**Product:** a floor-mounted palletizing robot arm with a vacuum gripper for cartons

**Who needs it and why**
- Food and consumer-goods packers who still stack cartons by hand, and the integrators who equip them. They order from our catalogue and install with their own fitters.
- We expect to sell 400 a year.

**What it must do**
- Carry 130 kg, gripper included, at 3,210 mm from its upright axis.
- Lift three cartons in a row, each up to 10 kg and 400 to 900 mm long, and keep them level.
- Change the cartons' centre spacing between 650 and 800 mm within 10 s, without a fitter.
- Build stacks 1,800 mm above the floor, on a pallet centred 2 m from its axis.
- Serve pallets and infeeds on every side, with no dead sector.
- Make six trips a minute over a quarter turn.
- Drop nothing if the emergency stop is pressed, the current fails, or one supply line between floor and gripper bursts.

**Limits**
- Floor space: 900 mm wide, 1,100 mm deep, bolted to concrete.
- Mass: 1,500 kg at most, for an ordinary fork-lift truck.
- Tool interface: ISO 9409-1-125-6-M10, so customers can fit their own tools.
- Supplies: our separate control cabinet (three-phase 200 V, 48 V, 24 V, 5 V) and 6 bar air, at most 1,200 l/min of free air.
- Indoors, 5 to 40 °C, with carton dust.
- Greasing, hose changes and any backup battery must be possible without dismantling the arm.

**Cost**
- Works cost of arm and gripper under €38,000, without the cabinet.

**Our shop and suppliers**
- Machining, sheet metal, welding and assembly in house. Regular suppliers for mouldings, forgings, castings of all kinds, extrusions, gears, heat treatment, coating and electronics.

# The design

**Keeping cartons level without paying for it**

The load only has to move in three directions and turn about a vertical axis. A portal serving a 3.2 m radius on every side would span 6.4 m, far outside the floor space. A six-axis arm fits, but needs two more servos and reducers just to hold the gripper level. The cost aim settles it: four driven axes, with linkages for the levelling.

Two parallelograms do this. The lower arm and a rear link, both 1,230 mm between pivots, keep an elbow plate level. The forearm and an upper rod, both 1,500 mm, keep the wrist level. Reach is 280 + 1,230 + 1,500 + 200 = 3,210 mm.

The elbow drive could sit on the turret and work through another rod. That would take about 80 kg of motor and reducer off the elbow, or 80 × 9.81 × 1.23 = 970 N m off the shoulder. It would also add a driven linkage with dead points of its own. I put the drive on the elbow plate and balance its weight.

**What each drive has to hold**

My mass estimates are 111 kg for elbow plate and motor, 70 kg for forearm and rod, and 41 kg for the wrist. Because everything beyond the lower arm keeps its tilt as the shoulder moves, its weight acts at 1,230 mm: 352 × 9.81 × 1.23 = 4.2 kN m. The lower arm, rear link and springs add about 1.3 kN m.

A counterweight for most of that, on a 0.6 m tail, would weigh about 730 kg and break the mass limit. Two nitrogen springs beside the rear link do it instead. At full reach each pushes with about 12 kN on a 180 mm lever, together 4.3 kN m. The shoulder holds the remaining 1.2 kN m.

The elbow holds (130 + 41) × 9.81 × 1.5 = 2.5 kN m, plus 0.4 for the forearm. Shoulder and elbow share one drive: a 5 kW servomotor of 24 N m and a 201:1 cycloidal reducer, giving 24 × 200 × 0.8 = 3,840 N m at the joint. One motor type also serves the waist, which helps cost and spares.

At full reach the waist turns about 2,500 kg m². I limit the tool to 6 m/s² sideways, so the waist needs 2,500 × 6 / 3.21 = 4.7 kN m against a peak of 8.2. The flange has a 2 kW motor and a 51:1 reducer, rated 385 N m. The long gripper with cartons may reach 77 kg m², so I limit it to 4.5 rad/s²: 347 N m.

An emergency stop may put 24.5 kN m through a shoulder or elbow reducer. Its carrier is held by 18 M16 screws at 104 kN each on a 200 mm circle: 18 × 104 × 0.15 × 0.1 = 28 kN m of friction. Under the heads lies a hard steel ring, which spreads the load to about 102 MPa on the casting.

**All the way round**

A motor on the waist's axis would block the best way for cables. I use a hollow 36:1 reducer and set the motor beside it, with a 34-tooth pinion driving a 136-tooth gear. The harness rises through a tube of 88 mm bore. Its power lines run there as loose fine-stranded cores, twisting by 180° over 630 mm at either end of travel.

A fixed stop post would cost a dead sector. Mine is a pin that tips over in its pocket, so the turret is stopped only at ±182°. In a crash the pin bends over a ledge and is then replaced.

**Iron low down, aluminium further out**

The base is cast iron; turret and lower arm are ductile iron, for stiffness where the moments are largest. Rear link, elbow plate, forearm, upper rod and wrist are A356. An iron forearm with the same walls would be some 2.7 times as heavy, a load on elbow and shoulder alike.

At 400 a year, sand casting gives hollow, ribbed shapes from patterns that soon pay back. Weldments would need much fitting and stress relief. The large castings get mostly 2° of draft, 4 mm of stock on machined faces, and clamping holes for the fixtures. Pivot pins are turned, and ground where bearings sit or seals run. Harness brackets are laser-cut sheet. Large pivots run in pairs of 30210 taper roller bearings, the rod's in 30206.

**Holding three different cartons**

Suction cups would need rearranging for each carton. I use three foam-faced bars, each 1,000 mm long with 72 cells of 22 mm. Each cell is fed through a 0.5 mm nozzle, so uncovered cells leak little. A 400 mm carton covers at least 27 cells: 27 × 380 mm² × 0.06 N/mm² = 620 N at 0.6 bar of vacuum. A 10 kg carton at 6 m/s² sideways needs about 220 N with a friction of 0.5.

The middle bar is fixed. The outer two slide on rails, moved by one screw with right- and left-hand thread. Its 4 mm lead on 20 mm locks by itself, where a belt would need a brake. The frame is sawn 40 × 80 profile with milled plates, which needs no die or pattern of its own.

Suction valves are open without current, and a flap keeps the vacuum in each ejector. Two hoses run up the arm, each into its own non-return valve on the gripper. The tool's hoses and cables plug in behind the wrist, so the flexing loops can be changed alone.

**Building and servicing it**

The waist reducer goes into the turret, and both go down onto the base. Then come lower arm, rear link, elbow plate, forearm, wrist and upper rod. The gas springs go on discharged and are charged in place. The gripper's frame is built aside and hung from its adapter plate, and the bars follow; then the harness is laid and clipped. Notches at waist, shoulder and elbow take a gauge key for zeroing.

**Check against the brief**

- 130 kg at 3,210 mm: met in holding torque: of the rated 3.84 kN m the elbow needs 2.9, and the shoulder about 2.1 at worst, with the arm some 30° up, where the springs help less; the castings are still to be load-tested. Rated torque lasts only to 2,000 rpm, about 60°/s at the shoulder; top speeds are for light moves.
- Three 10 kg cartons: met by weight, the grip to be tested. I estimate the gripper at 70 kg, which leaves 60. A tally of its pieces comes nearer 80 kg, which leaves 50.
- Level cartons: met by the linkages.
- Spacing: met, 560 to 910 mm at 60 mm/s, so 2.5 s for the range asked.
- Stack height: met. With flange 2.4 m out and foam at 1,900 mm, the lower arm stands at 69° and the forearm 9° up, of 17° allowed. For the bottom layer, 1.6 m out with foam at 350 mm, they stand at 70° and 62° down. The beam must be turned aside there and near the upper limit.
- No dead sector: met, ±180°.
- Six trips a minute: to be tested. Two swings of 2 s, four lifts of 1 s and 1 s for gripping make 9 s.
- Nothing dropped: missed until the torque of the motor brakes is settled and the supply hoses have burst valves. An emergency stop at the full 24.5 kN m would pull each 10 kg carton with 0.8 to 0.9 kN, more than the 620 N of grip, so the arm must be braked more gently than its reducers allow. The torque of the motor brakes, which also stop the arm when the current fails, must be worked out to hold the elbow's 2.5 + 0.4 = 2.9 kN m, yet keep the sideways pull well under half of what the downward pull leaves of the 620 N, at most (620 − 98) × 0.5 = 260 N, which is all that friction holds; the arm will then run on further. One supply hose should keep about 0.4 bar, or 410 N, but only while its pressure lasts: both draw on the same 6 bar air, which a burst one can drain. Each therefore needs a burst valve ahead of its union on the base. Beyond the manifold each station has a single hose, and a burst there can lose its carton. Our mounting instructions therefore make a fence with interlocked gates and guarded infeed openings, able to stop a thrown carton, a condition of use. It stands at least 3.2 + 1.4 = 4.6 m from the waist's axis, the reach of the arm and that of gripper and cartons beyond the flange, which no run-on can pass, and further off by what ISO 13857 asks for its openings and height; it takes room at the customer's.
- Floor space: met, 752 × 938 mm with sockets. M24 anchors hold it down; their pull on the concrete is still to be worked out.
- Mass: met at an estimated 1,220 kg; a tally of all the pieces gives 1,350, still inside.
- Tool interface: met, six M10 on a 125 mm circle round an 80 mm pilot.
- Supplies: voltages met (arm motors 200 V, spacing servo 48 V, brakes and valves 24 V, encoders 5 V); air is estimated at 1,000 l/min, to be tested.
- Dust and temperature: pivots and reducers are sealed; to be tested.
- Service: met for the hose loops at the wrist, the battery, the pivots and three reducers. The hoses inside the arm share its sleeves, so changing them is to be tested. The wrist's grease drain lies above the gripper, which must come off first; that reducer misses until its drain leads out through the side of the tool flange. Without nipples the pivots' first filling would have to last, as refilling them would mean dismantling the arm. So each of the ten has a nipple beside one bearing and a vent screw beside the other. With the screw out, grease passes through both bearings and leaves there, which spares the seals. The nipples in the forks of lower arm and rear link come free with the arm forward or upright.
- Cost: not costed; castings, bought parts and hours must be added up against the €38,000. Passive levelling, one large motor type and profile framing serve it.

Some weak spots remain. The waist's stop pin takes about 3.2 kJ, but not the roughly 8 kJ, spinning drive included, of 130°/s, so safety there rests on a speed limit. The controller keeps the waist to 65°/s at any reach, and a safety-rated monitor in our cabinet cuts its power at 67°/s. That is meant to hold it under 70°/s at full reach, or 8 × (70 / 130)² = 2.3 kJ, as 78°/s would leave the pin too little to spare. The waist's peak torque adds 8,200 / 2,500 = 3.3 rad/s² there, or 190°/s², so the cut must act within 3 / 190 = 0.016 s; that is to be tested before release. Further in, the arm gains speed faster but brings less energy. The monitor also cuts the power when the waist passes ±180.5°. A motor still pushing while the pin gives way, over 3.2 / 22 = 0.145 rad, would add 8.2 × 0.145 = 1.2 kJ to the 2.0 kJ of 65°/s, and so use up all that the pin takes. In 0.016 s at 70°/s the waist turns 1.1°, so the power is off before the stop at 182°. At 65°/s a quarter turn at full reach still takes only 90 / 65 + 3.6 / 6 = 2.0 s. The cable conduit at the wrist bends tightly near the flange's end positions and is a wearing part; its bend must be checked against the smallest radius its cables allow. Most clamping holes in the large castings need deburring by hand.

**Still open**

The model below lacks these changes:
- Torque of the motor brakes: no release without it.
- Burst valves for the two supply hoses: likewise.
- Side drain for the wrist reducer.

design.py (build123d, millimetres) builds the pieces and their assembly, and ends with product, the parts list, where each made piece names the folder of its shop programs. Its other words: bodies: what moves as one, the first standing still; joins: how the copies of a body hold; joints: a tree, each at 0 in the pose drawn; stops: copies that meet at the end of a range; loops: pins that close a linkage; couples: gears, screws, belts and cables; followers: pushed along until they touch; order: each copy with the way it comes from, and how far; show: about six seconds of the product at work; stands: false if it is held, hung or bolted down; mounted: what a wall, door or bench holds; pushed: stays until it is moved on; slings: cloth or cord fast to two bodies; yearly: how many are made in a year; spec: the ratings, loads, sizes and flows of such a product; drives: what moves each axis; tools: tool points with their payload; unit: two parts of one bought reducer or screw; harnesses: wires and cables with their ends, holds and runs, cut to length. Part 1 of 6:

FILE: design.py
"""Four-axis palletizing robot, 130 kg at 3210 mm, with a three-station vacuum gripper."""

import math
from collections import defaultdict
from contextlib import contextmanager
from functools import cache
from typing import NamedTuple

from build123d import *


class Hub(NamedTuple):
    """A round part of an outline. An outline runs anticlockwise through hubs and corners (x, y) or (x, y, radius)."""
    x: float
    y: float
    r: float


class Feature(NamedTuple):
    """Machined features, entered from one side at points of the finished face."""
    kind: str  # face or flat (depth is the stock above it), recess, seat, bore, mouth, edge (the chamfer round a boss), groove, hole, sink, dowel, tap, trough (a ring outside cored), or a notch from point to point
    side: str  # or a direction, for a slanted hole
    points: list
    d: float
    depth: float
    cored: float = 0  # diameter that is open beforehand


class Lug(NamedTuple):
    """A cast lug beside a joint, with a stop pad on each flank; the pads' faces lie on the radials first and last."""
    first: float
    last: float
    inner: float
    outer: float
    foot: float
    top: float


class Pivot(NamedTuple):
    """A pair of ISO 355 taper roller bearings about a DIN 472 circlip, between two lip seals."""
    bore: float
    outside: float
    width: float
    cone: float
    cup: float
    land: float  # the seals run on this diameter
    abutment: float  # largest shoulder at the small end of the inner ring that leaves the cage free
    clip: float
    groove: float
    half: float  # half the width of the eye
    screw: int


class Motor(NamedTuple):
    """An AC servomotor with brake and encoder; z = 0 is its flange, the shaft points to -z."""
    square: float
    flange: float
    length: float
    cap_d: float
    cap: float
    pilot: float
    circle: float
    screw: int
    shaft_d: float
    shaft: float
    key: float  # DIN 6885
    draw: int  # thread in the shaft's end


class Reducer(NamedTuple):
    """A two-stage cycloidal reducer; z = 0 is the carrier's face and the body lies toward +z."""
    carrier_d: float
    length: float
    bore: float
    case_d: float
    case: tuple
    flange_d: float
    flange: tuple
    case_ring: tuple  # bolt circle, count, thread
    carrier_ring: tuple
    ratio: float
    bearing: float  # section of the main bearings
    cranks: float  # radius on which the three crankshafts lie
    sun: float  # radius of the input gear


def polar(length, angle, start=(0, 0)):
    return (start[0] + length * math.cos(math.radians(angle)), start[1] + length * math.sin(math.radians(angle)))


def plus(a, b):
    return (a[0] + b[0], a[1] + b[1])


def ring(circle, count, z=0, centre=(0, 0), first=None):
    """Points on a bolt circle; the first lies half a pitch from the x axis."""
    first = 180 / count if first is None else first
    return [(*polar(circle / 2, first + 360 * k / count, centre), z) for k in range(count)]


def grid(xs, ys, z=0):
    return [(x, y, z) for x in xs for y in ys]


def both(size):
    return (-size, size)


def placed(frame, points):
    return [tuple((frame * Pos(*p)).position) for p in points]


# ---------------------------------------------------------------- axes and pose
SHOULDER = (280, 740)  # x, z
LOWER_ARM = 1230
ELBOW_RISE = 270
FOREARM = 1500
WRIST_OUT, WRIST_DROP = 200, 232
REAR_OFFSET = (-510, 260)  # short side of the first parallelogram
ROD_OFFSET = (350, 235)  # short side of the second
LINK_Y, ROD_Y = -75, -180  # middle planes of the lower linkage and of the upper rod
ARM_ANGLE, FOREARM_ANGLE = 47, -7.5  # above the horizon
ARM_LIMITS, FOREARM_LIMITS = (-5, 131), (-117, 17)
OVERRUN = 0.5  # from either end of these ranges until a stop pad touches; it is fully squeezed at 7
ARM_HEAD = polar(LOWER_ARM, ARM_ANGLE, SHOULDER)
ELBOW = plus(ARM_HEAD, (0, ELBOW_RISE))
WRIST = polar(FOREARM, FOREARM_ANGLE, ELBOW)
LINK_FOOT = plus(SHOULDER, REAR_OFFSET)
SPRING_FOOT = plus(LINK_FOOT, (62, -176))
SPRING_HEAD = (540, 150)  # on the rear link
SPRING_SIDE = 138

# ---------------------------------------------------------------- shop sizes
DRAFT, STOCK, LEAD_IN, SLIP = 2, 4, 1, 0.04
EDGE_BREAK, PLATE_CORNER = 0.4, 1  # of the milled plates
AXLE_PRESS, STUD_PRESS = 0.1, 0.08  # ground seats in H7 bores
CUP_PRESS, PILOT_PLAY, LIP, CLIP_PLAY = 0.04, 0.02, 0.9, 0.15  # bearing seats; the pilots that centre a motor; squeeze of a lip seal; DIN 472 groove
G_EIGHTH, G_QUARTER, G_HALF = 9.728, 13.157, 20.955  # ISO 228 pipe threads
TOOLING_D = 8  # clamping holes of the castings
PITCH = {3: 0.5, 4: 0.7, 5: 0.8, 6: 1, 8: 1.25, 10: 1.5, 12: 1.75, 16: 2, 20: 2.5, 24: 3, G_EIGHTH: 0.907, G_QUARTER: 1.337, G_HALF: 1.814}
CLEAR = {3: 3.4, 4: 4.5, 5: 5.5, 6: 6.6, 8: 9, 10: 11, 12: 13.5, 16: 17.5, 24: 26}
HARD_WASHER, WIDE_WASHER, SEALING_WASHER = (28, 10.5, 4), (24, 8.4, 2), (14, 8.7, 1)  # DIN 6340 M10, ISO 7093 M8, bonded seal M8
HEAD = {3: 5.5, 4: 7, 5: 8.5, 6: 10, 8: 13, 10: 16, 12: 18, 16: 24}
SIDES = {"+X": (1, 0, 0), "-X": (-1, 0, 0), "+Y": (0, 1, 0), "-Y": (0, -1, 0), "+Z": (0, 0, 1), "-Z": (0, 0, -1)}
ON_FLOOR = (Align.CENTER, Align.CENTER, Align.MIN)
FLIP = Rot(180, 0, 0)

# ---------------------------------------------------------------- drives and pivots
MAIN = Pivot(50, 90, 21.75, 20, 17, 65, 58, 3, 93.5, 32, 16)  # 30210
SMALL = Pivot(30, 62, 17.25, 16, 14, 45, 37, 2, 65, 27, 10)  # 30206
SEAL_WIDTH, FORK_GAP = 8, 3
PIN_FLANGE_D, PIN_FLANGE, PIN_CROWN_D, PIN_RING = 138, 9, 78, (116, 12)
BIG_MOTOR = Motor(176, 20, 205, 88, 45, 114.3, 200, 12, 35, 113, 10, 8)
WRIST_MOTOR = Motor(130, 12, 148, 76, 28, 110, 145, 8, 22, 50, 6, 6)
WAIST_REDUCER = Reducer(390, 140, 124, 440, (14, 125), 520, (70, 105), (484, 18, 12), (320, 12, 16), 36, 24, 135, 75)
ARM_REDUCER = Reducer(250, 110, 60, 284, (8, 100), 328, (45, 75), (306, 24, 12), (200, 18, 16), 201, 18, 72, 15)
WRIST_REDUCER = Reducer(116, 66, 38, 162, (4, 100), 190, (10, 30), (176, 12, 6), (60, 9, 10), 51, 12, 38, 18)
REDUCER_WALL, CARRIER_RECESS = 44, 25  # of the cheek and the elbow plate, between carrier and motor disc; depth of the screws in it
CLAMP_RING = (236, 164, 8)  # hard steel under all the carrier's screws: their 104 kN each press the casting with 102 MPa
CASE_THREAD = 33  # the case's M12 screws go in 2.5 d, and shear the thread with 65 MPa
DOWEL, CARRIER_PIN, CASE_PIN = (10, 20), (78, 0), (ARM_REDUCER.case_ring[0] / 2, 0)  # one pin clocks each side of an arm reducer
DIAMOND_SHANK = 10.02  # p6, pressed into H7
DIAMOND_HEAD, DIAMOND_LAND, DIAMOND_FLANK = 9.95, 2, 30  # the pilot centres a reducer; its pin's hole may lie 0.18 nearer to the pilot or further off
DISC_D, DISC, DISC_RING, DISC_SPIGOT = 284, 18, (260, 6), 130
INPUT_SEAL, INPUT_SEAL_Z = (55, 72, 8), DISC - 4  # in the motor disc, on the ground hub of the input gear
# Grease goes in at the motor disc, through the carrier's ports, the discs, main bearings and gears, and out at the drain behind the gear cover
DISC_NIPPLE, GALLERY_Z, GREASE_PORTS = (120, 0, DISC), 7.5, (118, 3)
MODULE, PINION_TEETH, GEAR_TEETH = 3, 34, 136
WAIST_MOTOR = polar(MODULE * (PINION_TEETH + GEAR_TEETH) / 2, -75)
MOTOR_RING_D, MOTOR_RING, MOTOR_RING_BOLTS, MOTOR_RING_RECESS = 296, 75, (264, 6), 10
MOTOR_SEAT_D, MOTOR_BOSS_D = 190, 24
CLIP_REACH = 45  # from a harness clip's screw to the middle of its loop
PAD, PAD_FLOOR, PAD_SCREWS, LUG_MARGIN = (50, 90, 40), 5, grid([0], both(24)), 3  # urethane: 1.5 kJ in 25 mm, for the 1.2 kJ of the shoulder and 0.9 kJ of the elbow
# An axis is zeroed where a gauge key slides into a notch on each side of its joint: waist ahead, lower arm upright, forearm level. The flange takes a pin.
NOTCH, NOTCH_DEPTH, ZERO_PIN = 10, 4, 6

# ---------------------------------------------------------------- base
FOOT_HALF, FOOT_CORNER, FOOT = 376, 288, 32
ANCHORS = [(x, y, FOOT) for a, b in ((265, 345), (345, 265)) for x in both(a) for y in both(b)]
BASE_BACK, BASE_SIDE, BASE_TOP, BASE_WALL, BASE_DRAFT = -530, 372, 185, 18, 4
BASE_HALF_PLAN = [(-310, -160, 50), (-158, -BASE_SIDE, 50), (158, -BASE_SIDE, 50), (296, -208, 60), (358, -146, 50)]
BOX_HALF, BOX_TOP = 150, 194
NECK_D, NECK_TOP, WAIST_Z, BASE_CEILING = 528, 280, 270, 238
STOP_WALL = [(160, -200, 20), (286, -198, 50), (344, -140, 40), (344, 140, 40), (286, 198, 50), (160, 200, 20)]
STOP_BACK = [(205, 128, 10), (322, 128, 6), (322, 150, 20), (282, 188, 30), (165, 190, 10)]
# The waist's stop is a pin that tips over in a pocket, so that the turret's dog is stopped 2 degrees past half a turn either way
# The urethane takes a touch. In a crash the pin bends 24 degrees over its ledge at 22 kN m, under the reducer's limit, takes 3.2 kJ and lands on the
# pocket's flare; its axle is then drawn by the M8 thread, and the pin renewed. The waist brings 2.3 kJ at most: its power is cut before 70 deg/s, and whenever it passes 180.5 degrees.
STOP_X, STOP_PIVOT, STOP_Z, STOP_LEAN, STOP_REACH, STOP_BLOCK = 300, 70, 216, 20, 208, (50, 68, 80)
STOP_PIN_D, STOP_SEAT_D, STOP_HEEL, STOP_AXLE, STOP_LEDGE, STOP_FLARE = 40, 38, 20, (16, 100), (65, 90), 48  # the ledge lies so far along the pin
DOG_Z, DOG_HALF, DOG_SPAN, UNDER_DOG = 244, 16, (-333, -285), 240
ZERO_ANGLE = 212  # of the base's boss and the turret's rib that carry the waist's notches
ZERO_BOSS_CORE = [Hub(*polar(r, ZERO_ANGLE), half) for r, half in ((235, 22), (278, 12))]  # keeps the boss's wall even
LIFTING = grid(both(305), both(305), FOOT)  # M20 for four DIN 580 eyebolts or two fork brackets, which come off on site
WAIST_DRAIN, DRAIN_Z = (0, 171), 260  # from the bottom of the reducer out through the neck
PLATE_PAD, PLATE_PAD_HEIGHT, PLATE_RISE = (264, 134), 3, 104  # under the rating plate
BOX_WALL = 22
BASE_EARTH, BOX_CLIP = (BASE_BACK + 150, 100, BOX_TOP - BOX_WALL), (-335, 45, 0)  # the clip keeps the sockets' slack off the floor
TUBE_D, TUBE_BORE, TUBE_FLANGE_D, TUBE_RING = 100, 88, 134, (118, 4)
TUBE_SEAL = (TUBE_D, 120, 12)
GEAR_BEARING, GEAR_BEARING_Z, SEAL_BOSS = (120, 150, 16), 457, 488  # 6824, above the centre gear
GEAR_BEARING_TOP = GEAR_BEARING_Z + GEAR_BEARING[2]
PANEL_SCREWS = [(BASE_BACK, y, z) for y, z in ((-137, 30), (-134, 120), (-70, 183), (70, 183), (134, 120), (137, 30))]

# ---------------------------------------------------------------- turret
DECK, DECK_UNDER, TURRET_PARTING, SKIRT_Z, MOTOR_PAD = 480, 460, 468, 290, 490
BOWL_R, SKIRT_R, SKIRT_WALL, GEAR_ROOM_R = 357, 334, 13, 214
CASE_SEAT = WAIST_Z + WAIST_REDUCER.flange[1]
HORN_HALF, HORN_TOP = 58, 1073
HORN = [(-262, 455, 12), (-92, 455, 12), (-92, 600, 120), (40, 770, 60), (-22, 908, 30), (-262, 908, 30), (-236, 730, 300)]
HORN_POCKET = [(-232, 496, 24), (-116, 496, 24), (-116, 608, 140), (14, 774, 50), (-37, 888, 30), (-236, 888, 30), (-210, 730, 320)]
HORN_ROOT = [(x, LINK_Y + side * (HORN_HALF + 4), 18) for x, side in ((-262, -1), (-85, -1), (-85, 1), (-262, 1))]
HORN_TONGUE = [(-240, 886, 8), (-16, 886, 8), (-66, 1005, 150), Hub(*LINK_FOOT, 76)]
TONGUE_POCKET = [(-170, 922, 12), (-62, 922, 12), (-92, 990, 40), (-150, 1022, 12)]
# A wall round the cable way ties the horn to the cheek, so that the pull of the rear link closes against the thrust of the lower arm
TIE_WALL = [(-130, -128, 8), (-62, -128, 70), (62, -84, 70), (92, -14, 70), (99, 44, 8), (67, 44, 8), (61, -6, 40), (39, -58, 40), (-67, -96, 40), (-130, -96, 8)]
TIE_CREST = [(-130, -128, 8), (-72, -128, 70), (2, -84, 70), (40, -16, 70), (92, 56, 8), (46, 56, 8), (-8, -14, 40), (-36, -62, 40), (-82, -96, 40), (-130, -96, 8)]  # leans back from the lower arm
TIE_HEIGHTS, ROOT_FILLET = (550, 690, 840), 18
CHEEK_R, CHEEK_NEAR, ARM_FACE_Y = 190, 2, -3
CHEEK_FAR = ARM_FACE_Y + ARM_REDUCER.flange[1] + REDUCER_WALL
CHEEK_STOPS, CHEEK_LUG_R = (-54, 146), 246  # radial faces of its two lugs
CHEEK_LUGS = [[(*polar(r, face + way * back, SHOULDER), 10) for r, back in ((150, 0), (CHEEK_LUG_R + 2, 0), (CHEEK_LUG_R - 4, 11), (160, 32))][::way] for face, way in zip(CHEEK_STOPS, (-1, 1))]
SPRING_LOWEST = 22  # slope of the gas springs with the forward stop pad fully squeezed; the upper lug is hollowed for the far one
CHEEK_FOOT = [(66, 455, 10), (322, 455, 10), (326, 518, 25), (*polar(CHEEK_LUG_R - 4, CHEEK_STOPS[0] - 2, SHOULDER), 10), (*polar(CHEEK_LUG_R - 4, CHEEK_STOPS[1] + 2, SHOULDER), 10), (52, 836, 20), (66, 720, 200)]
BACK_WALL, BACK_WALL_Y, BACK_WALL_HALF = [(-150, 455, 10), (104, 455, 10), (104, 900, 10), (58, 968, 8), (-10, 918, 20), (-90, 930, 20)], 170, 7
WAIST_FIN = [(60, -400, 14), (318, -330, 14), (300, -170, 14), (60, -250, 14)]
REDUCER_ROOM_D = 338

# ---------------------------------------------------------------- lower arm (x along it, z toward the near side)
ARM_HALF, ARM_FORK, ARM_HUB_R, ARM_HUB_TOP, ARM_DISH, ARM_RECESS, ARM_WALL = 68, 72, 178, 78, 58, 12, 13
ARM_OUTLINE = [Hub(0, 0, ARM_HUB_R + 4), (165, -266, 420), (720, -172), Hub(LOWER_ARM, 0, 85), (900, 40), (560, 8), (265, 62)]
ARM_PANEL = [(150, -215, 30), (290, -226), (720, -150), (1105, -92, 30), (1060, 34, 70), (860, 0), (560, -26), (215, 36, 30), (225, -90, 200)]
ARM_SLOT = [(1120, -150, 10), (1380, -150, 10), (1380, 150, 10), (1050, 150, 10)]
DISH_R, DISH_LOBES = 145, [polar(138, 74), polar(138, 258)]
ARM_PORTS, PORT_D, COVER_D, COVER_RING = [(400, -96), (680, -80), (950, -50)], 70, 108, (90, 4)
ARM_LUG = Lug(CHEEK_STOPS[0] - ARM_LIMITS[0] + OVERRUN, CHEEK_STOPS[1] - ARM_LIMITS[1] - OVERRUN, CHEEK_R + 4, CHEEK_LUG_R + 4, -50, -176)
LUG_CORE, LUG_CORE_D = [polar(r, (ARM_LUG.first + ARM_LUG.last) / 2 + angle) for r, angle in ((222, -15), (227, 0), (222, 15))], 24  # the arm's hollow runs on into it

# ---------------------------------------------------------------- rear link
LINK_HALF, LINK_FORK, LINK_WALL = 55, 58, 13
LINK_OUTLINE = [Hub(0, 0, 80), (110, -72, 60), (290, 32), (640, 38), (960, -14), Hub(LOWER_ARM, 0, 80), (1000, 92), (520, 250, 400), (228, 252, 20), (150, 170, 200)]
LINK_PANEL = [(300, 42, 5), (640, 52), (1040, -14, 5), (800, 72), (560, 98, 100)]
LINK_PAD, LINK_PAD_RISE = (252, 180, 316, 236, 6), 4
LINK_SLOTS = [[(-150, -140, 10), (250, -140, 10), (235, 40, 30), (105, 100, 30), (60, 190, 10), (-150, 190, 10)], [(1020, -140, 10), (1380, -140, 10), (1380, 140, 10), (1140, 140, 10)]]
LINK_CLIPS = [(62, 148, 42), (330, 274, 0), (640, 234, -18), (985, 124, -13)]  # x, y of the loop, and the harness's heading

# ---------------------------------------------------------------- elbow plate (origin on the elbow axis)
PLATE_REAR, PLATE_LOW = plus(REAR_OFFSET, (0, -ELBOW_RISE)), (0, -ELBOW_RISE)
PLATE_HALF, RING_R, RING_NEAR, RING_FAR, FOREARM_FACE_Y = 46, 181, 66, -74, 5
PLATE_WEB = [Hub(*PLATE_REAR, 78), (-175, -98, 190), Hub(*PLATE_LOW, 80), (100, -170, 60), (120, 0, 20), (-170, 62, 20)]
PLATE_BODY = [(-275, -82, 14), (-150, -92, 14), (0, -120, 14), (188, -80, 120), (192, 95, 210), Hub(*ROD_OFFSET, 48), (72, 204, 120), (-10, 240, 120), (-100, 232, 25), (-205, 70, 130), (-365, 58, 14)]
PLATE_POCKETS = [[(172, 92, 12), (225, 150), (300, 200, 14), (274, 240, 16), (84, 176, 10)], [(-45, 200, 9), (55, 188, 9), (-5, 226, 40), (-45, 222, 9)]]
PLATE_FAR_POCKETS = [[(-432, -70, 12), (-180, -76, 10), (-200, 36, 12), (-432, 44, 12)], [(-124, 154, 9), (-60, 184, 150), (20, 192, 9), (-10, 222, 60), (-94, 216, 14)],
                     [(176, 76, 10), (225, 140), Hub(*ROD_OFFSET, 30), (66, 184, 10), (136, 140, 150)],
                     [(-128, -146, 9), (-74, -232, 9), (-40, -202, 9), (-70, -172, 40)], [(88, -168, 9), (40, -190, 9), (70, -232, 9)]]
PLATE_LUG = [(-236, -78, 8), (-198, -114, 8), (-150, -66, 8), (-188, -32, 8)]
PLATE_CLIPS = [(-290, 88, 5), (-158, 186, 57)]

# ---------------------------------------------------------------- forearm: x, lower and upper edge, far and near side
FOREARM_ROWS = [(40, -168, 172, -152, -10), (120, -134, 187, -152, -10), (200, -88, 197, -151, -10), (300, -55, 200, -148, -10), (430, -37, 190, -142, -7), (600, -27, 170, -131, 4),
                (800, -24, 146, -115, 22), (1000, -31, 121, -97, 41), (1180, -46, 96, -80, 55), (1340, -61, 75, -68, 63), (1490, -64, 64, -64, 64)]
FOREARM_PARTING, FOREARM_EDGE, FOREARM_WALL = -36, 20, 10
FOREARM_HUB_R, FOREARM_BACK, TIP_R, TIP_HALF = 182, -158, 68, 70
FOREARM_WINDOW = [Hub(742, 66, 36), Hub(812, 60, 36)]
FOREARM_PORTS = [[Hub(430, 76, 48), Hub(570, 72, 48)], [Hub(960, 48, 40), Hub(1110, 33, 40)]]  # the harness passes these
FOREARM_PADS = [[(353, 138), (401, 138), (376, 160)], [(362, 12), (386, -14), (408, 11)]]
FOREARM_BOSSES, FOREARM_BOSS_D = [(206, -21, -7), (257, 48, -7)], 32  # on the near side; a screw blanks the first one's thread
FOREARM_STOPS = (-64, 122)  # radial faces of its two lugs
FOREARM_LUGS = [[(*polar(r, face + way * back), 8) for r, back in ((160, 0), (232, 0), (226, 11), (153, 19))][::way] for face, way in zip(FOREARM_STOPS, (1, -1))]
ELBOW_LUG = Lug(FOREARM_STOPS[1] + FOREARM_LIMITS[1] + OVERRUN, 360 + FOREARM_STOPS[0] + FOREARM_LIMITS[0] - OVERRUN, FOREARM_HUB_R + 4, 268, 0, -179)  # on the elbow plate
ELBOW_WEB = [(*polar(r, (ELBOW_LUG.first + ELBOW_LUG.last) / 2 + angle), 9) for r, angle in ((170, -40), (222, -4), (222, 4), (170, 40))]  # spreads the lug's load into the ring
ELBOW_ZERO = 225

# ---------------------------------------------------------------- upper rod, spring eye, wrist
ROD_EYE_R, ROD_HALF = 46, 18
ROD_OUTLINE = [(20, -36, 10), (190, -25), (FOREARM - 190, -25), (FOREARM - 20, -36, 10), (FOREARM - 20, 36, 10), (FOREARM - 190, 25), (190, 25), (20, 36, 10)]
ROD_CHANNEL = [Hub(165, 0, 15), Hub(FOREARM - 165, 0, 15)]
EYE_R, EYE_FOOT, EYE_FOOT_D, SPRING_STUD = 59, 88, 116, 20
WRIST_HALF, WRIST_FORK, WRIST_ROOM_HALF, BARREL_R, BARREL_END = 108, 111, 88, 106, -202
WRIST_OUTLINE = [Hub(0, 0, 76), (70, -112, 150), (262, -110, 60), (290, 20, 200), (338, 150, 20), (245, 178, 20), (125, 78, 220)]
WRIST_HORN = [(215, 70, 10), (296, 70, 10), Hub(*ROD_OFFSET, 44), (190, 128, 10)]
WRIST_HORN_BACK = 70
WRIST_PANEL = [(88, -84, 30), (238, -84, 45), (266, 30), (322, 168, 18), (278, 186, 18), (165, 78), (78, 42, 14)]
WRIST_ROOM = [(-130, -170, 10), (78, -170, 10), (86, -60, 20), (272, -60, 10), (272, 40, 100), (296, 92, 10), (450, 92, 10), (450, 330, 10), (-130, 330, 10)]
WRIST_WINDOW = [Hub(112, -30, 30), Hub(168, -37, 30)]
WRIST_PORT = [Hub(WRIST_OUT, -20, 32), Hub(WRIST_OUT, 34, 32)]  # for the motor's plugs
BARREL_SEAM, BARREL_ROW, BARREL_SCREWS = 32, 12, (-40, -20, 20)  # above the barrel's mouth: the seam, and the screws that blank the zeroing jig's threads; their angles
WRIST_CARRIER = -188  # height of the wrist reducer's output face; its motor clears the forearm with the elbow's lower stop pad fully squeezed


def arm_frame(point, y, angle=0):
    """The frame of a link: x along it, z along its pivots toward the near side."""
    return Pos(point[0], y, point[1]) * Rot(90, 0, 0) * Rot(0, 0, angle)


SHOULDER_DRIVE = arm_frame(SHOULDER, ARM_FACE_Y + ARM_REDUCER.flange[1])
WRIST_DRIVE = Pos(WRIST_OUT, WRIST_CARRIER, 0) * Rot(-90, 0, 0)  # in the wrist's frame

# ---------------------------------------------------------------- gas springs
SPRING_TOP = tuple((Rot(0, 0, ARM_ANGLE) * Pos(*SPRING_HEAD)).position + Vector(LINK_FOOT))[:2]
SPRING_LENGTH = math.dist(SPRING_FOOT, SPRING_TOP)
SPRING_ANGLE = math.degrees(math.atan2(SPRING_TOP[1] - SPRING_FOOT[1], SPRING_TOP[0] - SPRING_FOOT[0]))
SPRING_LIMITS = (532, 752)  # eye to eye; 8 of the stroke are left when the forward stop pad is fully squeezed
CYLINDER_D, CYLINDER, CYLINDER_BORE, GLAND, PISTON, PLUNGER_D = 100, 280, 80, 25, 15, 50
BELLOWS_D, BELLOWS_ROOT, BELLOWS_FOLDS = 122, 84, 5
BREATHERS, BREATHER_D, BREATHER_RISE = 4, 6, 5  # the bellows breathe through their lowest fold

# ---------------------------------------------------------------- small pieces of the arm
PIN_NOSE, CAP_FLOOR, CAP_LENGTH, EYE_NOSE, EYE_CAP, EYE_CAP_SEAT = 12, 10, 40, 5, 19, 12
# Nipple and vent screw of each pivot: their direction in the eye's frame, and how far from its axis they sit
# Grease goes in beside one bearing, through both, and out beside the other; the vent screw comes out while it is pumped in
HORN_GREASE, REAR_GREASE, LOW_GREASE, TIP_GREASE, ROD_GREASE, EYE_GREASE = (90, 72), (180, 75), (270, 77), (270, 66), (270, 44.5), (180, 57.5)
GEAR_Z, GEAR_WIDTH, GEAR_BORE, GEAR_RING, GEAR_HOLES, GEAR_HOLE_D, BACKLASH = 424, 25, 124, (138, 8), (274, 6), 90, 0.15
PINION_WIDTH, PINION_HUB_D, PINION, PINION_RECESS, KEYWAY = 29, 60, 82, 10, 3.3
PINION_Z = GEAR_Z + (GEAR_WIDTH - PINION_WIDTH) / 2
PINION_FLOOR = MOTOR_PAD + MOTOR_RING - BIG_MOTOR.shaft - PINION_Z  # the draw screw pulls it against the end of the shaft
TUBE_FLANGE, TUBE_LENGTH, GUIDE_BORE, GUIDE_COLLAR, GUIDE_RING, TIE_MOUNT = 10, 264, 74, 6, (94, 3), 7
FLANGE_D, FLANGE, FLANGE_RING, FLANGE_PILOT, FLANGE_WEB = 160, WRIST_DROP + WRIST_CARRIER, (125, 6), 80, 14  # ISO 9409-1-125-6-M10
FLANGE_PIN, FLANGE_ZERO, WRIST_GREASE = (46, 0), (BARREL_END - WRIST_CARRIER) / 2, 38
SHEET, GUARD_SHEET, BEND_R, POST_BEND_R = 6, 1.5, 3, 10
POST_WIDTH, POST_FOOT, POST_HEAD, POST_CLIP, BASE_POST_CLIP = 50, 44, 14, 110, 168
AXIS_CLIP_Z = 715  # the harness hangs from a clip on the waist's axis
WAIST_BUNDLE, DECK_BUNDLE, ARM_BUNDLE, BRANCH_BUNDLE, LEAD_BUNDLE, LOOP_BUNDLE = 27, 39, 32, 26, 20, 19
PANEL_OUTLINE = [(-147, 4, 4), (147, 4, 4), (142, 193, 18), (-142, 193, 18)]
POWER_SOCKET, POWER_SCREWS, POWER_AT = (35, 112), grid(both(16), both(65)), (96, 94)  # cut-out and screws of size 24 B
ROUND_SOCKET, ROUND_SCREWS, SIGNAL_AT, TOOL_AT = 20, ring(28, 4), (10, 142), (10, 84)  # M23 flange sockets
SUPPLY_HOSE = (10, 7)  # outside and bore of the two that feed the gripper
UNION_D, UNION_ENDS, UNION_NUT = 20, (-22, 18), 6  # bulkhead unions, M20 x 1.5
SOCKET_D, SOCKET_ENDS, SOCKET_NUT = 16, (-18, 14), 8  # M12 bulkhead sockets, M16 x 1.5
SOCKET_ANGLE, SOCKET_SCREWS, HOSE_CLIP = (68, 134, 90), grid(both(15), [42]), (22, 120, 300)  # the tool's lines plug in at an angle behind the wrist
WRIST_SOCKETS, WRIST_UNIONS = ([(x, 0, z) for z in (39, 72)] for x in both(17))
PANEL_UNIONS, PANEL_EARTHS, EARTH_WASHER = grid((42, -2), [34]), [(52, 150, 0), (-20, 165, 0)], 0.7
HATCH, HATCH_WINDOW, HATCH_SCREWS = (92, 162), (78, 132), grid(both(36), both(73))  # carries the board with its cell
BOARD, BOARD_AT, BOARD_HOLES, STANDOFF = (72, 126), (-80, 92), grid(both(31), both(58)), 10
BOARD_THICKNESS, BOARD_CORNER, CELL_AT, CELL_PEGS = 1.6, 2, (-26, 32), [(6, -2.75), (-6, -49.25)]
NAME_PLATE, NAME_PLATE_SCREWS = (152, 116, 1.2), grid(both(70), both(52))
GUARD_OUTLINE, GUARD_FOOT, GUARD_ROOF = [(-168, 0), (-92, 0), (-92, 100), (-30, 100), (-30, 182), (-128, 182), (-168, 84)], 32, 48
HORN_CLIP, LINK_BRACKET_CLIP = (-305, 700, 110), (178, 292, 28)

# ---------------------------------------------------------------- gripper (z = 0 on the face of the tool flange)
CELL, SLOT, SLOT_LIP, SLOT_DEPTH, CORE_D = 40, 8, 4.5, 12.2, 6.8  # slot 8 profile
ADAPTER, ADAPTER_RECESS, CENTRE_RECESS = (260, 400, 16), 2, 1  # the spot faces let each screw run through its slot nut
BEAM, BEAM_Y, CROSS_X, END_PLATE = 2360, 180, 362, 10
BEAM_Z = -ADAPTER[2] - CELL
BEAM_UNDER = BEAM_Z - CELL
ADAPTER_SCREWS = grid((-105, 0, 105), both(BEAM_Y))
STATION, TRAVEL = 735, 175
RAIL, RAIL_HOLES, RAIL_HEIGHT, BLOCK, BLOCK_SCREWS = (440, 20, 17.5), range(-180, 181, 60), 30, (92, 44), grid(both(25), both(16))  # size 20
BUMPER_D = 20
BUMPER_X = TRAVEL + (BLOCK[0] + BUMPER_D) / 2
CARRIAGE, CENTRE_PLATE = (120, 404, 10), (170, 404, 10)
CARRIAGE_Z = BEAM_UNDER - RAIL_HEIGHT
PACKING_SCREWS = both(72)
BAR, BAR_SLOTS, BAR_PORTS, END_CAP, FOAM = (110, 52, 984), both(35), [(x, y) for x in both(49.5) for y in (-6, -46)], 8, 10
BAR_Z, GASKET, GASKET_FITTED = -190, 1.5, 1.2
HANGER, HANGER_Y = (90, 40, CARRIAGE_Z - CARRIAGE[2] - BAR_Z), 90
SUCTION, NOZZLE_D, FOAM_HOLE_D = [(x, y) for x in (-34, 0, 34) for y in range(-460, 461, 40)], 0.5, 22
INLET_Y, EJECTOR_Y, HOSE_D, BARB_D, HOSE_TOP = -468, -378, 28, 20, 165
GAUGE_AT, BLOW_AT = (-14, -22), (24, -27)
EJECTOR, EJECTOR_FOOT, EJECTOR_LID, SILENCER_X, SILENCER = (170, 60, 38), 9, 16, -52, (35, 107)
EJECTOR_SCREWS = grid(BAR_SLOTS, [40])
POST_AT, POST_TOP, POST_ARM = (10, -135), 110, 240
VALVE_X, VALVE, COIL, VALVE_SCREWS, CENTRE_VALVE_X = -112, (64, 35, 22), (54, 29, 26), both(22), 250
CHAIN_Y, CHAIN_SECTION, CHAIN_R, CHAIN_BEND, CHAIN_ENDS, CHAIN_PITCH = -89, (48, 50), 75, 80, (-130, -60), 58  # bend and ends from the station
CHAIN_Z = BEAM_UNDER + CHAIN_SECTION[1] / 2 + CHAIN_R
CHAIN_LUG = POST_TOP - CELL / 2 - CHAIN_Z
TRAY, HOSE_WAY, HOSE_WAY_D = (50, 25, 5), 42, 22
SCREW_D, SCREW_LEAD, NUT_D, NUT_FLANGE_D, NUT_RING, NUT_BRACKET = 20, 4, 36, 58, (47, 4), (30, 64, 100)
COUPLING_D, COUPLING_HUBS = 30, ((9, 15), (27, 14))  # height of each set screw, and the bore there
STEADY_D, STEADY, STEADY_FLANGE = 23, 20, (30, 1.5)  # a bush in each cross member keeps the screw from whirling
MANIFOLD, MANIFOLD_SCREWS, MANIFOLD_Y = (84, CELL, 24), both(35), 42  # under a cross member
MANIFOLD_INLETS, MANIFOLD_OUTLETS = (grid(xs, [side * (CELL / 2 + 16)], MANIFOLD[2] / 2) for xs, side in ((both(10), 1), ((-20, 0, 20), -1)))
JUNCTION, JUNCTION_PORTS, JUNCTION_SCREWS, JUNCTION_Y, SOCKET_REACH = (104, 30, 24), range(-33, 34, 22), both(46), 102, 8  # on the same member's outer face
TOOL_CLIPS = [(*polar(CLIP_REACH, heading + 90, (CROSS_X, y)), heading) for y, heading in ((0, 20), (70, 8))]
GLIDE_OUTLINE = [(132, -66, 8), (CROSS_X + CELL / 2, -66, 8), (CROSS_X + CELL / 2, BEAM_Y + CELL / 2, 8), (132, BEAM_Y + CELL / 2, 8)]
GLIDE_SHEET, GLIDE_SCREWS = 3, grid((150, CROSS_X), [BEAM_Y])  # keeps the wrist's loops off the lead screw
SUPPORT, JOURNAL_D, PITCH_MOTOR, PITCH_PILOT, PITCH_RING = 70, 15, (60, 112), 50, (70, 4)


# ================================================================ modelling helpers
def bends(outline):
    """Centre, radius (negative where hollow) and the headings in and out of each bend of an outline."""
    runs = []
    for a, b in zip(outline, outline[1:] + outline[:1]):
        grow = getattr(b, "r", 0) - getattr(a, "r", 0)
        span = math.dist(a[:2], b[:2])
        runs.append((math.atan2(b[1] - a[1], b[0] - a[0]) - math.asin(grow / span), math.sqrt(span**2 - grow**2)))
    for node, (come, before), (go, after) in zip(outline, runs[-1:] + runs, runs):
        if isinstance(node, Hub):
            yield node[:2], node.r, come, come + (go - come) % math.tau
            continue
        turn = (go - come + math.pi) % math.tau - math.pi
        lean = math.tan(abs(turn) / 2)
        radius = math.copysign(min([0.48 * min(before, after) / lean, *node[2:]]), turn)
        start = polar(-abs(radius) * lean, math.degrees(come), node)
        yield polar(radius, math.degrees(come) + 90, start), radius, come, come + turn


def arcs(outline, inset=0):
    """Start, middle and end of each bend."""
    return [[polar(radius - inset, math.degrees(heading) - 90, centre) for heading in (come, (come + go) / 2, go)] for centre, radius, come, go in bends(outline)]


def contour(outline, inset=0):
    """The face inside an outline of tangent arcs and lines."""
    if len(outline) == 1:
        return Face(Wire.make_circle(outline[0].r - inset, Plane((*outline[0][:2], 0))))
    corners = arcs(outline, inset)
    edges = [edge for arc, following in zip(corners, corners[1:] + corners) for edge in (Edge.make_three_point_arc(*arc), Edge.make_line(arc[2], following[0]))]
    return Face(Wire(edges))


def boss(outline, foot, top, edge=0, draft=DRAFT, inset=0, on=Plane.XY):
    """An outline raised from foot to top with draft, its top edge rounded."""
    with BuildPart() as lump:
        for height, lean in ((foot, 0), (top, abs(top - foot) * math.tan(math.radians(draft)))):
            with BuildSketch(on.offset(height)):
                add(contour(outline, inset + lean))
        loft(ruled=True)
        if edge:
            fillet(lump.faces().sort_by(Axis(on.origin, on.z_dir * (top - foot)))[-1].edges(), edge)
    return lump.part


def slab(outline, half, edge=0, inset=0, on=Plane.XY, draft=DRAFT):
    """An outline drafted both ways from its parting plane."""
    with BuildPart() as lump:
        for top in both(half):
            add(boss(outline, 0, top, edge, draft, inset, on))
    return lump.part


def flared_root(outline, floor, height, radius, draft):
    """A tapered root that runs out in a fillet on the floor, and reaches 2 into it."""
    with BuildPart() as root:
        add([boss(outline, floor, floor + height, draft=draft), boss(outline, floor, floor - 2, inset=-radius - 1)])
        fillet([edge for face in root.faces().filter_by(Plane.XY) for wire in face.inner_wires() for edge in wire.edges()], radius)
    return root.part


def disc(centre, d):
    return [Hub(*centre[:2], d / 2)]


def oblong(x0, y0, x1, y1, r):
    return [(x0, y0, r), (x1, y0, r), (x1, y1, r), (x0, y1, r)]


def centred(width, height, r, at=(0, 0)):
    return oblong(at[0] - width / 2, at[1] - height / 2, at[0] + width / 2, at[1] + height / 2, r)


def turned(profile, edge=0):
    """A (radius, z) profile revolved about z."""
    with BuildPart() as body:
        with BuildSketch(Plane.XZ) as section:
            with BuildLine():
                Polyline(*profile, close=True)
            make_face()
            if edge:
                fillet([corner for corner in section.vertices() if corner.X > 0], edge)
        revolve(axis=Axis.Z)
    return body.part


def peg(d, start, way, length):
    return Solid.make_cylinder(d / 2, length, Plane(start, z_dir=way))


def machine(features):
    """Cuts features from the part being built."""
    for kind, side, points, d, depth, cored in features:
        r = d / 2
        if kind == "notch":
            start, end = map(Vector, points)
            add(boss([Hub(0, 0, r), Hub((end - start).length, 0, r)], 2, -depth, draft=0, on=Plane(start, end - start, SIDES[side])), mode=Mode.SUBTRACT)
            continue
        if kind in ("face", "flat"):
            wall = [(r, depth + 1), (r, 0)]
        elif kind == "groove":
            wall = [(r, 0), (r, -depth)]
        elif kind == "sink":
            wall = [(r, 1), (r, -depth), (1, -depth - (r - 1) / math.tan(math.radians(59)))]
        elif kind == "tap":
            core = r - PITCH[d] / 2
            wall = [(r, 1), (r, -depth), (core, -depth), (core, -depth - 3 * PITCH[d])]
        elif kind == "mouth":
            wall = [(r + LEAD_IN, 0), (r - LEAD_IN, -2 * LEAD_IN)]
        elif kind == "edge":
            wall = [(r - depth, 0), (r + depth, -2 * depth)]
        elif kind in ("seat", "bore"):
            wall = [(r + LEAD_IN, 0), (r, -LEAD_IN), (r, -depth)]
        else:
            wall = [(r, 1), (r, -depth)]
        back = {"trough": cored / 2, "edge": r + 2 * depth}.get(kind, 0)
        cutter = turned([(back, wall[0][1]), *wall, (back, wall[-1][1])])
        add([Plane(point, z_dir=SIDES.get(side, side)).location * cutter for point in points], mode=Mode.SUBTRACT)


def eye_features(size, frame, side="+Z", half=None):
    """The through bore and circlip grooves of a bearing eye; a wide eye has a circlip for each bearing."""
    half = half or size.half
    width = size.clip + CLIP_PLAY
    grooves = [(0, 0, z + width / 2) for z in sorted(set(both(half - size.half)))]
    return [Feature("bore", side, placed(frame, [(0, 0, half)]), size.outside - CUP_PRESS, 2 * half, size.outside - 3 * STOCK),
            Feature("groove", side, placed(frame, grooves), size.groove, width, size.outside)]


def grease_seats(size, way, level, half=None):
    """The seats of an eye's nipple and vent screw, each over the room between a bearing cup and a seal; z looks out."""
    z = (half or size.half) - size.half + (size.clip / 2 + size.cup + size.half - SEAL_WIDTH) / 2
    return [Rot(0, 0, way) * Pos(level, 0, end) * Rot(0, 90, 0) for end in (z, -z)]


def grease_features(size, frame, side, way, level, half=None):
    """The flats, threads and holes of an eye's nipple and vent screw."""
    points = [tuple((frame * seat).position) for seat in grease_seats(size, way, level, half)]
    return [Feature("flat", side, points, 14, 4), Feature("tap", side, points, 6, 9), Feature("hole", side, points, 4, level - size.outside / 2 + 1)]


def fork_features(centre, half):
    """The seat of a flanged pin, through both ears of a fork."""
    return [Feature("face", "+Z", [(*centre, half)], PIN_FLANGE_D + 12, STOCK, MAIN.land - 3 * STOCK),
            Feature("bore", "+Z", [(*centre, half)], MAIN.land, 2 * half, MAIN.land - 3 * STOCK),
            Feature("tap", "+Z", ring(*PIN_RING, half, centre), 6, 14)]


def carrier_features(drive, outside, inside):
    """The clamp ring's trough, the screw holes and the dowel hole of an arm reducer's carrier."""
    floor = REDUCER_WALL - CARRIER_RECESS
    return [Feature("trough", outside, placed(drive, [(0, 0, -REDUCER_WALL)]), CLAMP_RING[0] + 1, CARRIER_RECESS, CLAMP_RING[1] - 2),
            Feature("hole", outside, placed(drive, ring(*ARM_REDUCER.carrier_ring[:2], -floor)), CLEAR[16], floor + 1),
            Feature("dowel", inside, placed(drive, [(*CARRIER_PIN, 0)]), DOWEL[0], DOWEL[1] / 2)]


def cored_hole(centre, d, half, on=Plane.XY):
    """The core of a bore, with its stock left on and a print at each end."""
    with BuildPart() as core:
        r = d / 2 - STOCK
        add(on.location * Pos(*centre) * turned([(0, -half - 30), (r - 3, -half - 30), (r, 0), (r - 3, half + 30), (0, half + 30)]))
    return core.part


def gate_flat(radius, depth=1):
    """The flat that is left on a hub where the ingate is milled off."""
    return Feature("flat", "-X", [(depth - radius, 0, 0)], 180, depth + STOCK + 2)


def reducer_room():
    """The cast room round an arm reducer's case, with stock on the seat of its carrier."""
    seat, wall = ARM_REDUCER.carrier_d / 2 - STOCK, REDUCER_ROOM_D / 2
    return turned([(0, STOCK), (seat - 6, STOCK), (seat, 6 + STOCK), (seat + 14, 6 + STOCK), (seat + 23, -4), (wall - 3, -4), (wall, 80), (0, 80)], 3)


def zero_notch(side, angle, radii, z, frame=Location()):
    return Feature("notch", side, placed(frame, [(*polar(r, angle), z) for r in radii]), NOTCH, NOTCH_DEPTH)


def pad_height(lug):
    return lug.top + LUG_MARGIN + PAD[1] / 2


def lug_outline(lug):
    """The lug at its foot."""
    behind = PAD[2] - (lug.foot - pad_height(lug)) * math.tan(math.radians(DRAFT))
    reach = (lug.inner - LUG_MARGIN, lug.outer)
    first, last = ([(*polar(behind, face + turn, polar(r, face)), 9) for r in reach] for face, turn in ((lug.first, 90), (lug.last, -90)))
    middle = (lug.first + lug.last) / 2
    return [*first, (*polar(reach[1] + 6, middle), 120), *last[::-1], (*polar(reach[0] + 12, middle), 60)]


def lug_pocket(lug, d, floor):
    """Keeps the lug's wall even."""
    return boss(disc(polar(lug.outer - d, (lug.first + lug.last) / 2), d), lug.top, floor, 6)


def pad_seats(lug):
    """The two drafted flanks; z looks out of the lug."""
    return [Pos(*polar(PAD[2], face + 90 * way, polar(lug.inner + PAD[0] / 2, face)), pad_height(lug)) * Rot(0, 0, face) * Rot(way * (90 + DRAFT), 0, 0)
            for face, way in ((lug.first, 1), (lug.last, -1))]


def pad_threads(lug):
    return [Feature("tap", tuple(Plane(seat).z_dir), placed(seat, PAD_SCREWS), 6, 14) for seat in pad_seats(lug)]


def wedge(x0, x1, half, foot, top, lean, radius=5):
    """A drafted block whose two flanks widen from half, on each side of y = 0, at this angle."""
    with BuildPart() as lump:
        for z in (foot, top):
            side, flank = ((z - foot) * math.tan(math.radians(angle)) for angle in (1.5, lean))
            with BuildSketch(Plane.XY.offset(z)):
                add(contour(oblong(x0 - side, -half - flank, x1 + side, half + flank, radius + side)))
        loft(ruled=True)
    return lump.part


def clip_screws(clips, z):
    return [(*polar(CLIP_REACH, heading - 90, (x, y)), z) for x, y, heading in clips]


# ================================================================ castings
POST_SCREWS = grid(both(15), [30])
BASE_POST, DECK_POST = Pos(-135, WAIST_BUNDLE / 2 + 2, BASE_CEILING) * FLIP, Pos(-216, 72, DECK)
AXIS_POST = Pos(-WAIST_BUNDLE / 2, BACK_WALL_Y - BACK_WALL_HALF, AXIS_CLIP_Z) * Rot(90, 0, -90)
RATING_FACE = Pos(0, -BASE_SIDE, -STOCK) * Rot(90 - BASE_DRAFT, 0, 0) * Pos(0, PLATE_RISE)
STOP_MOUTH = (BASE_HALF_PLAN[-1][0] - (STOP_PIVOT + STOCK) * math.tan(math.radians(BASE_DRAFT)), 0, STOP_PIVOT)
DRAIN_MOUTH = (0, NECK_D / 2, DRAIN_Z)
BASE_PLAN = BASE_HALF_PLAN + [(x, -y, r) for x, y, r in reversed(BASE_HALF_PLAN)]
BASE_FEATURES = [
    Feature("face", "-Z", [(0, 0, BASE_CEILING)], 372, STOCK, TUBE_D - 3 * STOCK),
    Feature("flat", "+X", [(FOOT_HALF - 2, 0, 0)], 2 * FOOT_CORNER + 30, 2 + STOCK + 2),
    Feature("tap", "-Z", ring(*TUBE_RING, BASE_CEILING) + placed(BASE_POST, POST_SCREWS), 6, 14),
    Feature("face", "+Z", [(0, 0, NECK_TOP)], NECK_D + 4, STOCK, 370),
    Feature("seat", "+Z", [(0, 0, NECK_TOP)], WAIST_REDUCER.carrier_d, NECK_TOP - WAIST_Z, TUBE_D - 3 * STOCK),
    Feature("bore", "+Z", [(0, 0, WAIST_Z)], TUBE_D, WAIST_Z - BASE_CEILING, TUBE_D - 3 * STOCK),
    Feature("hole", "+Z", ring(*WAIST_REDUCER.carrier_ring[:2], WAIST_Z), CLEAR[16], WAIST_Z - BASE_CEILING + 1),
    Feature("hole", "-Z", [(x, y, 0) for x, y, _ in ANCHORS], CLEAR[24], FOOT + 1),
    Feature("hole", "+Z", [(*WAIST_DRAIN, WAIST_Z)], 8, WAIST_Z - DRAIN_Z),
    zero_notch("+Z", ZERO_ANGLE, (286, 312), UNDER_DOG),
]
BASE_THREADS = [Feature("tap", "-X", PANEL_SCREWS, 6, 14), Feature("tap", "-Z", [BASE_EARTH, *clip_screws([BOX_CLIP], BASE_EARTH[2])], 6, 12)]
BASE_PORTS = [Feature("sink", "+Y", [DRAIN_MOUTH], 11, DRAIN_MOUTH[1] - WAIST_DRAIN[1] + 5), Feature("tap", "+Y", [DRAIN_MOUTH], G_QUARTER, 13),
              Feature("dowel", "+X", [STOP_MOUTH], STOP_AXLE[0], STOP_AXLE[1] + 2), Feature("tap", "+Z", LIFTING, 20, FOOT),
              Feature("tap", tuple(Plane(RATING_FACE).z_dir), placed(RATING_FACE * Pos(0, 0, PLATE_PAD_HEIGHT), NAME_PLATE_SCREWS), 3, 7)]
BASE_TOOLING = [Feature("hole", "+Z", grid(both(305), both(305), FOOT), TOOLING_D, FOOT + STOCK + 1), Feature("sink", "-Z", grid(both(305), both(305), -STOCK), 24, STOCK + 6)]


def base_blank():
    foot = [(Rot(0, 0, 90 * k) * Pos(FOOT_HALF, y)).position for k in range(4) for y in both(FOOT_CORNER)]
    neck = NECK_D / 2
    with BuildPart() as base:
        add(boss([(x, y, 40) for x, y, _ in foot], -STOCK, FOOT, 6))
        add(boss(BASE_PLAN, -STOCK, BASE_TOP, 16, BASE_DRAFT))
        add(flared_root(BASE_PLAN, FOOT, 40, ROOT_FILLET, 15) & boss([(x, y, 40) for x, y, _ in foot], 0, BASE_TOP, draft=BASE_DRAFT, inset=8))
        add(boss(oblong(BASE_BACK - 60, -BOX_HALF, -200, BOX_HALF, 30), -STOCK, BOX_TOP, 16))
        add(turned([(0, 150), (neck + 14, 150), (neck + 12, BASE_TOP + 6), (neck + 2, BASE_TOP + 16), (neck - 1, NECK_TOP + STOCK), (0, NECK_TOP + STOCK)], 3))
        add(boss(STOP_WALL, 150, STOP_Z, 8))
        add(boss(STOP_BACK, STOP_Z - 20, UNDER_DOG, 4))
        add(boss(disc(polar(neck + 16, ZERO_ANGLE), 58), 150, UNDER_DOG, 6))
        add(boss(centred(*PLATE_PAD, 22), -1, PLATE_PAD_HEIGHT, draft=30, on=Plane(RATING_FACE)))
        add(boss(oblong(-PLATE_PAD[0] / 2 + 4, -BASE_SIDE - PLATE_PAD_HEIGHT + 0.2, PLATE_PAD[0] / 2 - 4, -BASE_SIDE + 14, 7), -STOCK, 62, draft=BASE_DRAFT))
        split(bisect_by=Plane.YZ.offset(BASE_BACK))
        add(boss(disc((0, 0), WAIST_REDUCER.carrier_d - 2 * STOCK), NECK_TOP + STOCK, WAIST_Z + STOCK, 3), mode=Mode.SUBTRACT)
    return base.part


def stop_pocket(top, wall=0):
    """The room in which the stop pin tips over, or with a wall the metal round it."""
    floor = STOP_PIVOT - STOP_HEEL - 9 - wall
    ledge = [polar(STOP_PIN_D / 2, -STOP_LEAN, polar(along, 90 - STOP_LEAN, (0, STOP_PIVOT))) for along in STOP_LEDGE]
    mouth = ledge[1][0] + (top - ledge[1][1]) * math.tan(math.radians(STOP_FLARE))
    with BuildPart() as pocket:
        for half, z in ((STOP_PIN_D / 2 + 8, floor), *ledge, (mouth, top)):
            side = STOP_PIN_D / 2 + 2.5 + (z - floor) * math.tan(math.radians(1.5))
            with BuildSketch(Plane.XY.offset(z)):
                add(contour(centred(2 * side + 4 * wall, 2 * half + 3 * wall, 4 + wall / 2, (STOP_X, 0))))
        loft(ruled=True)
    return pocket.part

def base_cores():
    """The room under the base, with the tunnel to the connector panel, and the pocket of the stop pin."""
    inside = NECK_D / 2 - BASE_WALL
    with BuildPart() as room:
        for top in (BASE_TOP - BASE_WALL, -60):
            add(boss(BASE_PLAN, -STOCK, top, 10, BASE_DRAFT, BASE_WALL))
        add(boss(oblong(BASE_BACK - 40, BOX_WALL - BOX_HALF, -200, BOX_HALF - BOX_WALL, 30), -STOCK, BOX_TOP - BOX_WALL, 10))
        add(boss(oblong(BASE_BACK - 60, -BOX_HALF - 20, BASE_BACK + 40, BOX_HALF + 20, 20), -STOCK, BOX_TOP + 12).split(Plane.YZ.offset(BASE_BACK), Keep.BOTTOM))
        add(turned([(0, 100), (inside + 4, 100), (inside - 2, BASE_CEILING + 14), (196, BASE_CEILING + 14), (180, BASE_CEILING - STOCK), (0, BASE_CEILING - STOCK)], 8))
        add(boss(disc((0, 0), TUBE_D - 2 * STOCK), BASE_CEILING - 10, NECK_TOP + 20, draft=1.5))
        add(boss(ZERO_BOSS_CORE, 150, UNDER_DOG - BASE_WALL, 6))
        add([stop_pocket(UNDER_DOG, BASE_WALL), peg(36, (*WAIST_DRAIN, DRAIN_Z), (0, 1, 0), 90)], mode=Mode.SUBTRACT)
    return [room.part, stop_pocket(UNDER_DOG + 2)]


def make_base():
    with BuildPart() as base:
        add(base_blank())
        add(base_cores(), mode=Mode.SUBTRACT)
        split(bisect_by=Plane.XY)
        machine(BASE_TOOLING + BASE_THREADS + BASE_FEATURES + BASE_PORTS)
    return base.part


HORN_PLANE = Plane.XZ.offset(-LINK_Y)
GUARD_Y = -205
GUARD_SCREWS = grid((-150, -110), [GUARD_Y - 20], DECK)
DECK_CLIPS = [(-200, -172, 0), (120, -88, 160), (232, -190, 120), (-70, 262, 0)]
DECK_NIPPLE = (-20, 110, DECK)
HORN_SCREWS = [(x, LINK_Y - HORN_HALF, z) for x in (-205, -177) for z in (686, 714)]
TURRET_TOOLING = [
    Feature("hole", "+Z", [(*polar(292, angle), DECK) for angle in (-25, 50, 100, 150, 215)], TOOLING_D, DECK - DECK_UNDER + 1),
    Feature("tap", "-Y", HORN_SCREWS, 6, 27),
    Feature("hole", "-Y", [(378, CHEEK_NEAR + 4, 556)], TOOLING_D, 100),
]
TURRET_GATE = (0, BOWL_R)
DECK_THREADS = [Feature("tap", "+Z", GUARD_SCREWS + placed(DECK_POST, POST_SCREWS) + clip_screws(DECK_CLIPS, DECK), 6, 12),
                Feature("tap", "-Y", [(x, y, 658) for x, y, _ in HORN_SCREWS[::2]], 6, 14),  # for the user's lines
                Feature("tap", "+Y", placed(AXIS_POST * Pos(0, 0, -2 * BACK_WALL_HALF), POST_SCREWS), 6, 2 * BACK_WALL_HALF + 2)]
TURRET_FEATURES = [
    Feature("flat", "+Y", [(0, BOWL_R, TURRET_PARTING)], 90, STOCK + 2),
    Feature("face", "-Z", [(0, 0, CASE_SEAT)], 532, STOCK, 2 * GEAR_ROOM_R - 10),
    Feature("seat", "-Z", [(0, 0, CASE_SEAT)], WAIST_REDUCER.case_d, 22, 2 * GEAR_ROOM_R),
    Feature("tap", "-Z", ring(*WAIST_REDUCER.case_ring[:2], CASE_SEAT), 12, 23),
    Feature("face", "+Z", [(*WAIST_MOTOR, MOTOR_PAD)], MOTOR_SEAT_D + 4, STOCK, 114),
    Feature("face", "+Z", ring(*MOTOR_RING_BOLTS, MOTOR_PAD, WAIST_MOTOR), MOTOR_BOSS_D + 3, STOCK),
    Feature("seat", "+Z", [(*WAIST_MOTOR, MOTOR_PAD)], DISC_SPIGOT, 12, 114),
    Feature("tap", "+Z", ring(*MOTOR_RING_BOLTS, MOTOR_PAD, WAIST_MOTOR), 10, 20),
    Feature("seat", "-Z", [(0, 0, DECK_UNDER)], GEAR_BEARING[1], GEAR_BEARING_TOP - DECK_UNDER, 106),
    Feature("recess", "-Z", [(0, 0, GEAR_BEARING_TOP)], GEAR_BEARING[1] - 8, 2, 106),
    Feature("bore", "-Z", [(0, 0, GEAR_BEARING_TOP + 2)], TUBE_SEAL[1], SEAL_BOSS - GEAR_BEARING_TOP - 2, 106),
    Feature("tap", "-Z", [(*DECK_NIPPLE[:2], DECK_UNDER)], 6, DECK - DECK_UNDER + 2),
    zero_notch("-Z", ZERO_ANGLE, (312, 358), SKIRT_Z - 7),
    zero_notch("-Y", 0, (163, 196), -CHEEK_NEAR, arm_frame(SHOULDER, 0)),
    Feature("face", "-Y", placed(SHOULDER_DRIVE, [(0, 0, 6)]), 290, STOCK, 110),
    Feature("seat", "-Y", placed(SHOULDER_DRIVE, [(0, 0, 6)]), ARM_REDUCER.carrier_d, 6, 110),
    Feature("bore", "-Y", placed(SHOULDER_DRIVE, [(0, 0, 0)]), DISC_SPIGOT, REDUCER_WALL, 110),  # in one set-up with the carrier's seat
    Feature("face", "+Y", placed(SHOULDER_DRIVE, [(0, 0, -REDUCER_WALL)]), DISC_D + 20, STOCK, 110),
    Feature("mouth", "+Y", placed(SHOULDER_DRIVE, [(0, 0, -REDUCER_WALL)]), DISC_SPIGOT, LEAD_IN),
    *carrier_features(SHOULDER_DRIVE, "+Y", "-Y"),
    Feature("tap", "+Y", placed(SHOULDER_DRIVE, ring(*DISC_RING, -REDUCER_WALL)), 8, 20),
    *eye_features(MAIN, arm_frame(LINK_FOOT, LINK_Y), "-Y"),
    *grease_features(MAIN, arm_frame(LINK_FOOT, LINK_Y), "+Z", *HORN_GREASE),
    Feature("face", "-Y", placed(arm_frame(SPRING_FOOT, LINK_Y), [(0, 0, HORN_HALF + 2)]), 116, STOCK, 50),
    Feature("bore", "-Y", placed(arm_frame(SPRING_FOOT, LINK_Y), [(0, 0, HORN_HALF + 2)]), MAIN.land, 2 * HORN_HALF + 2, 50),
]
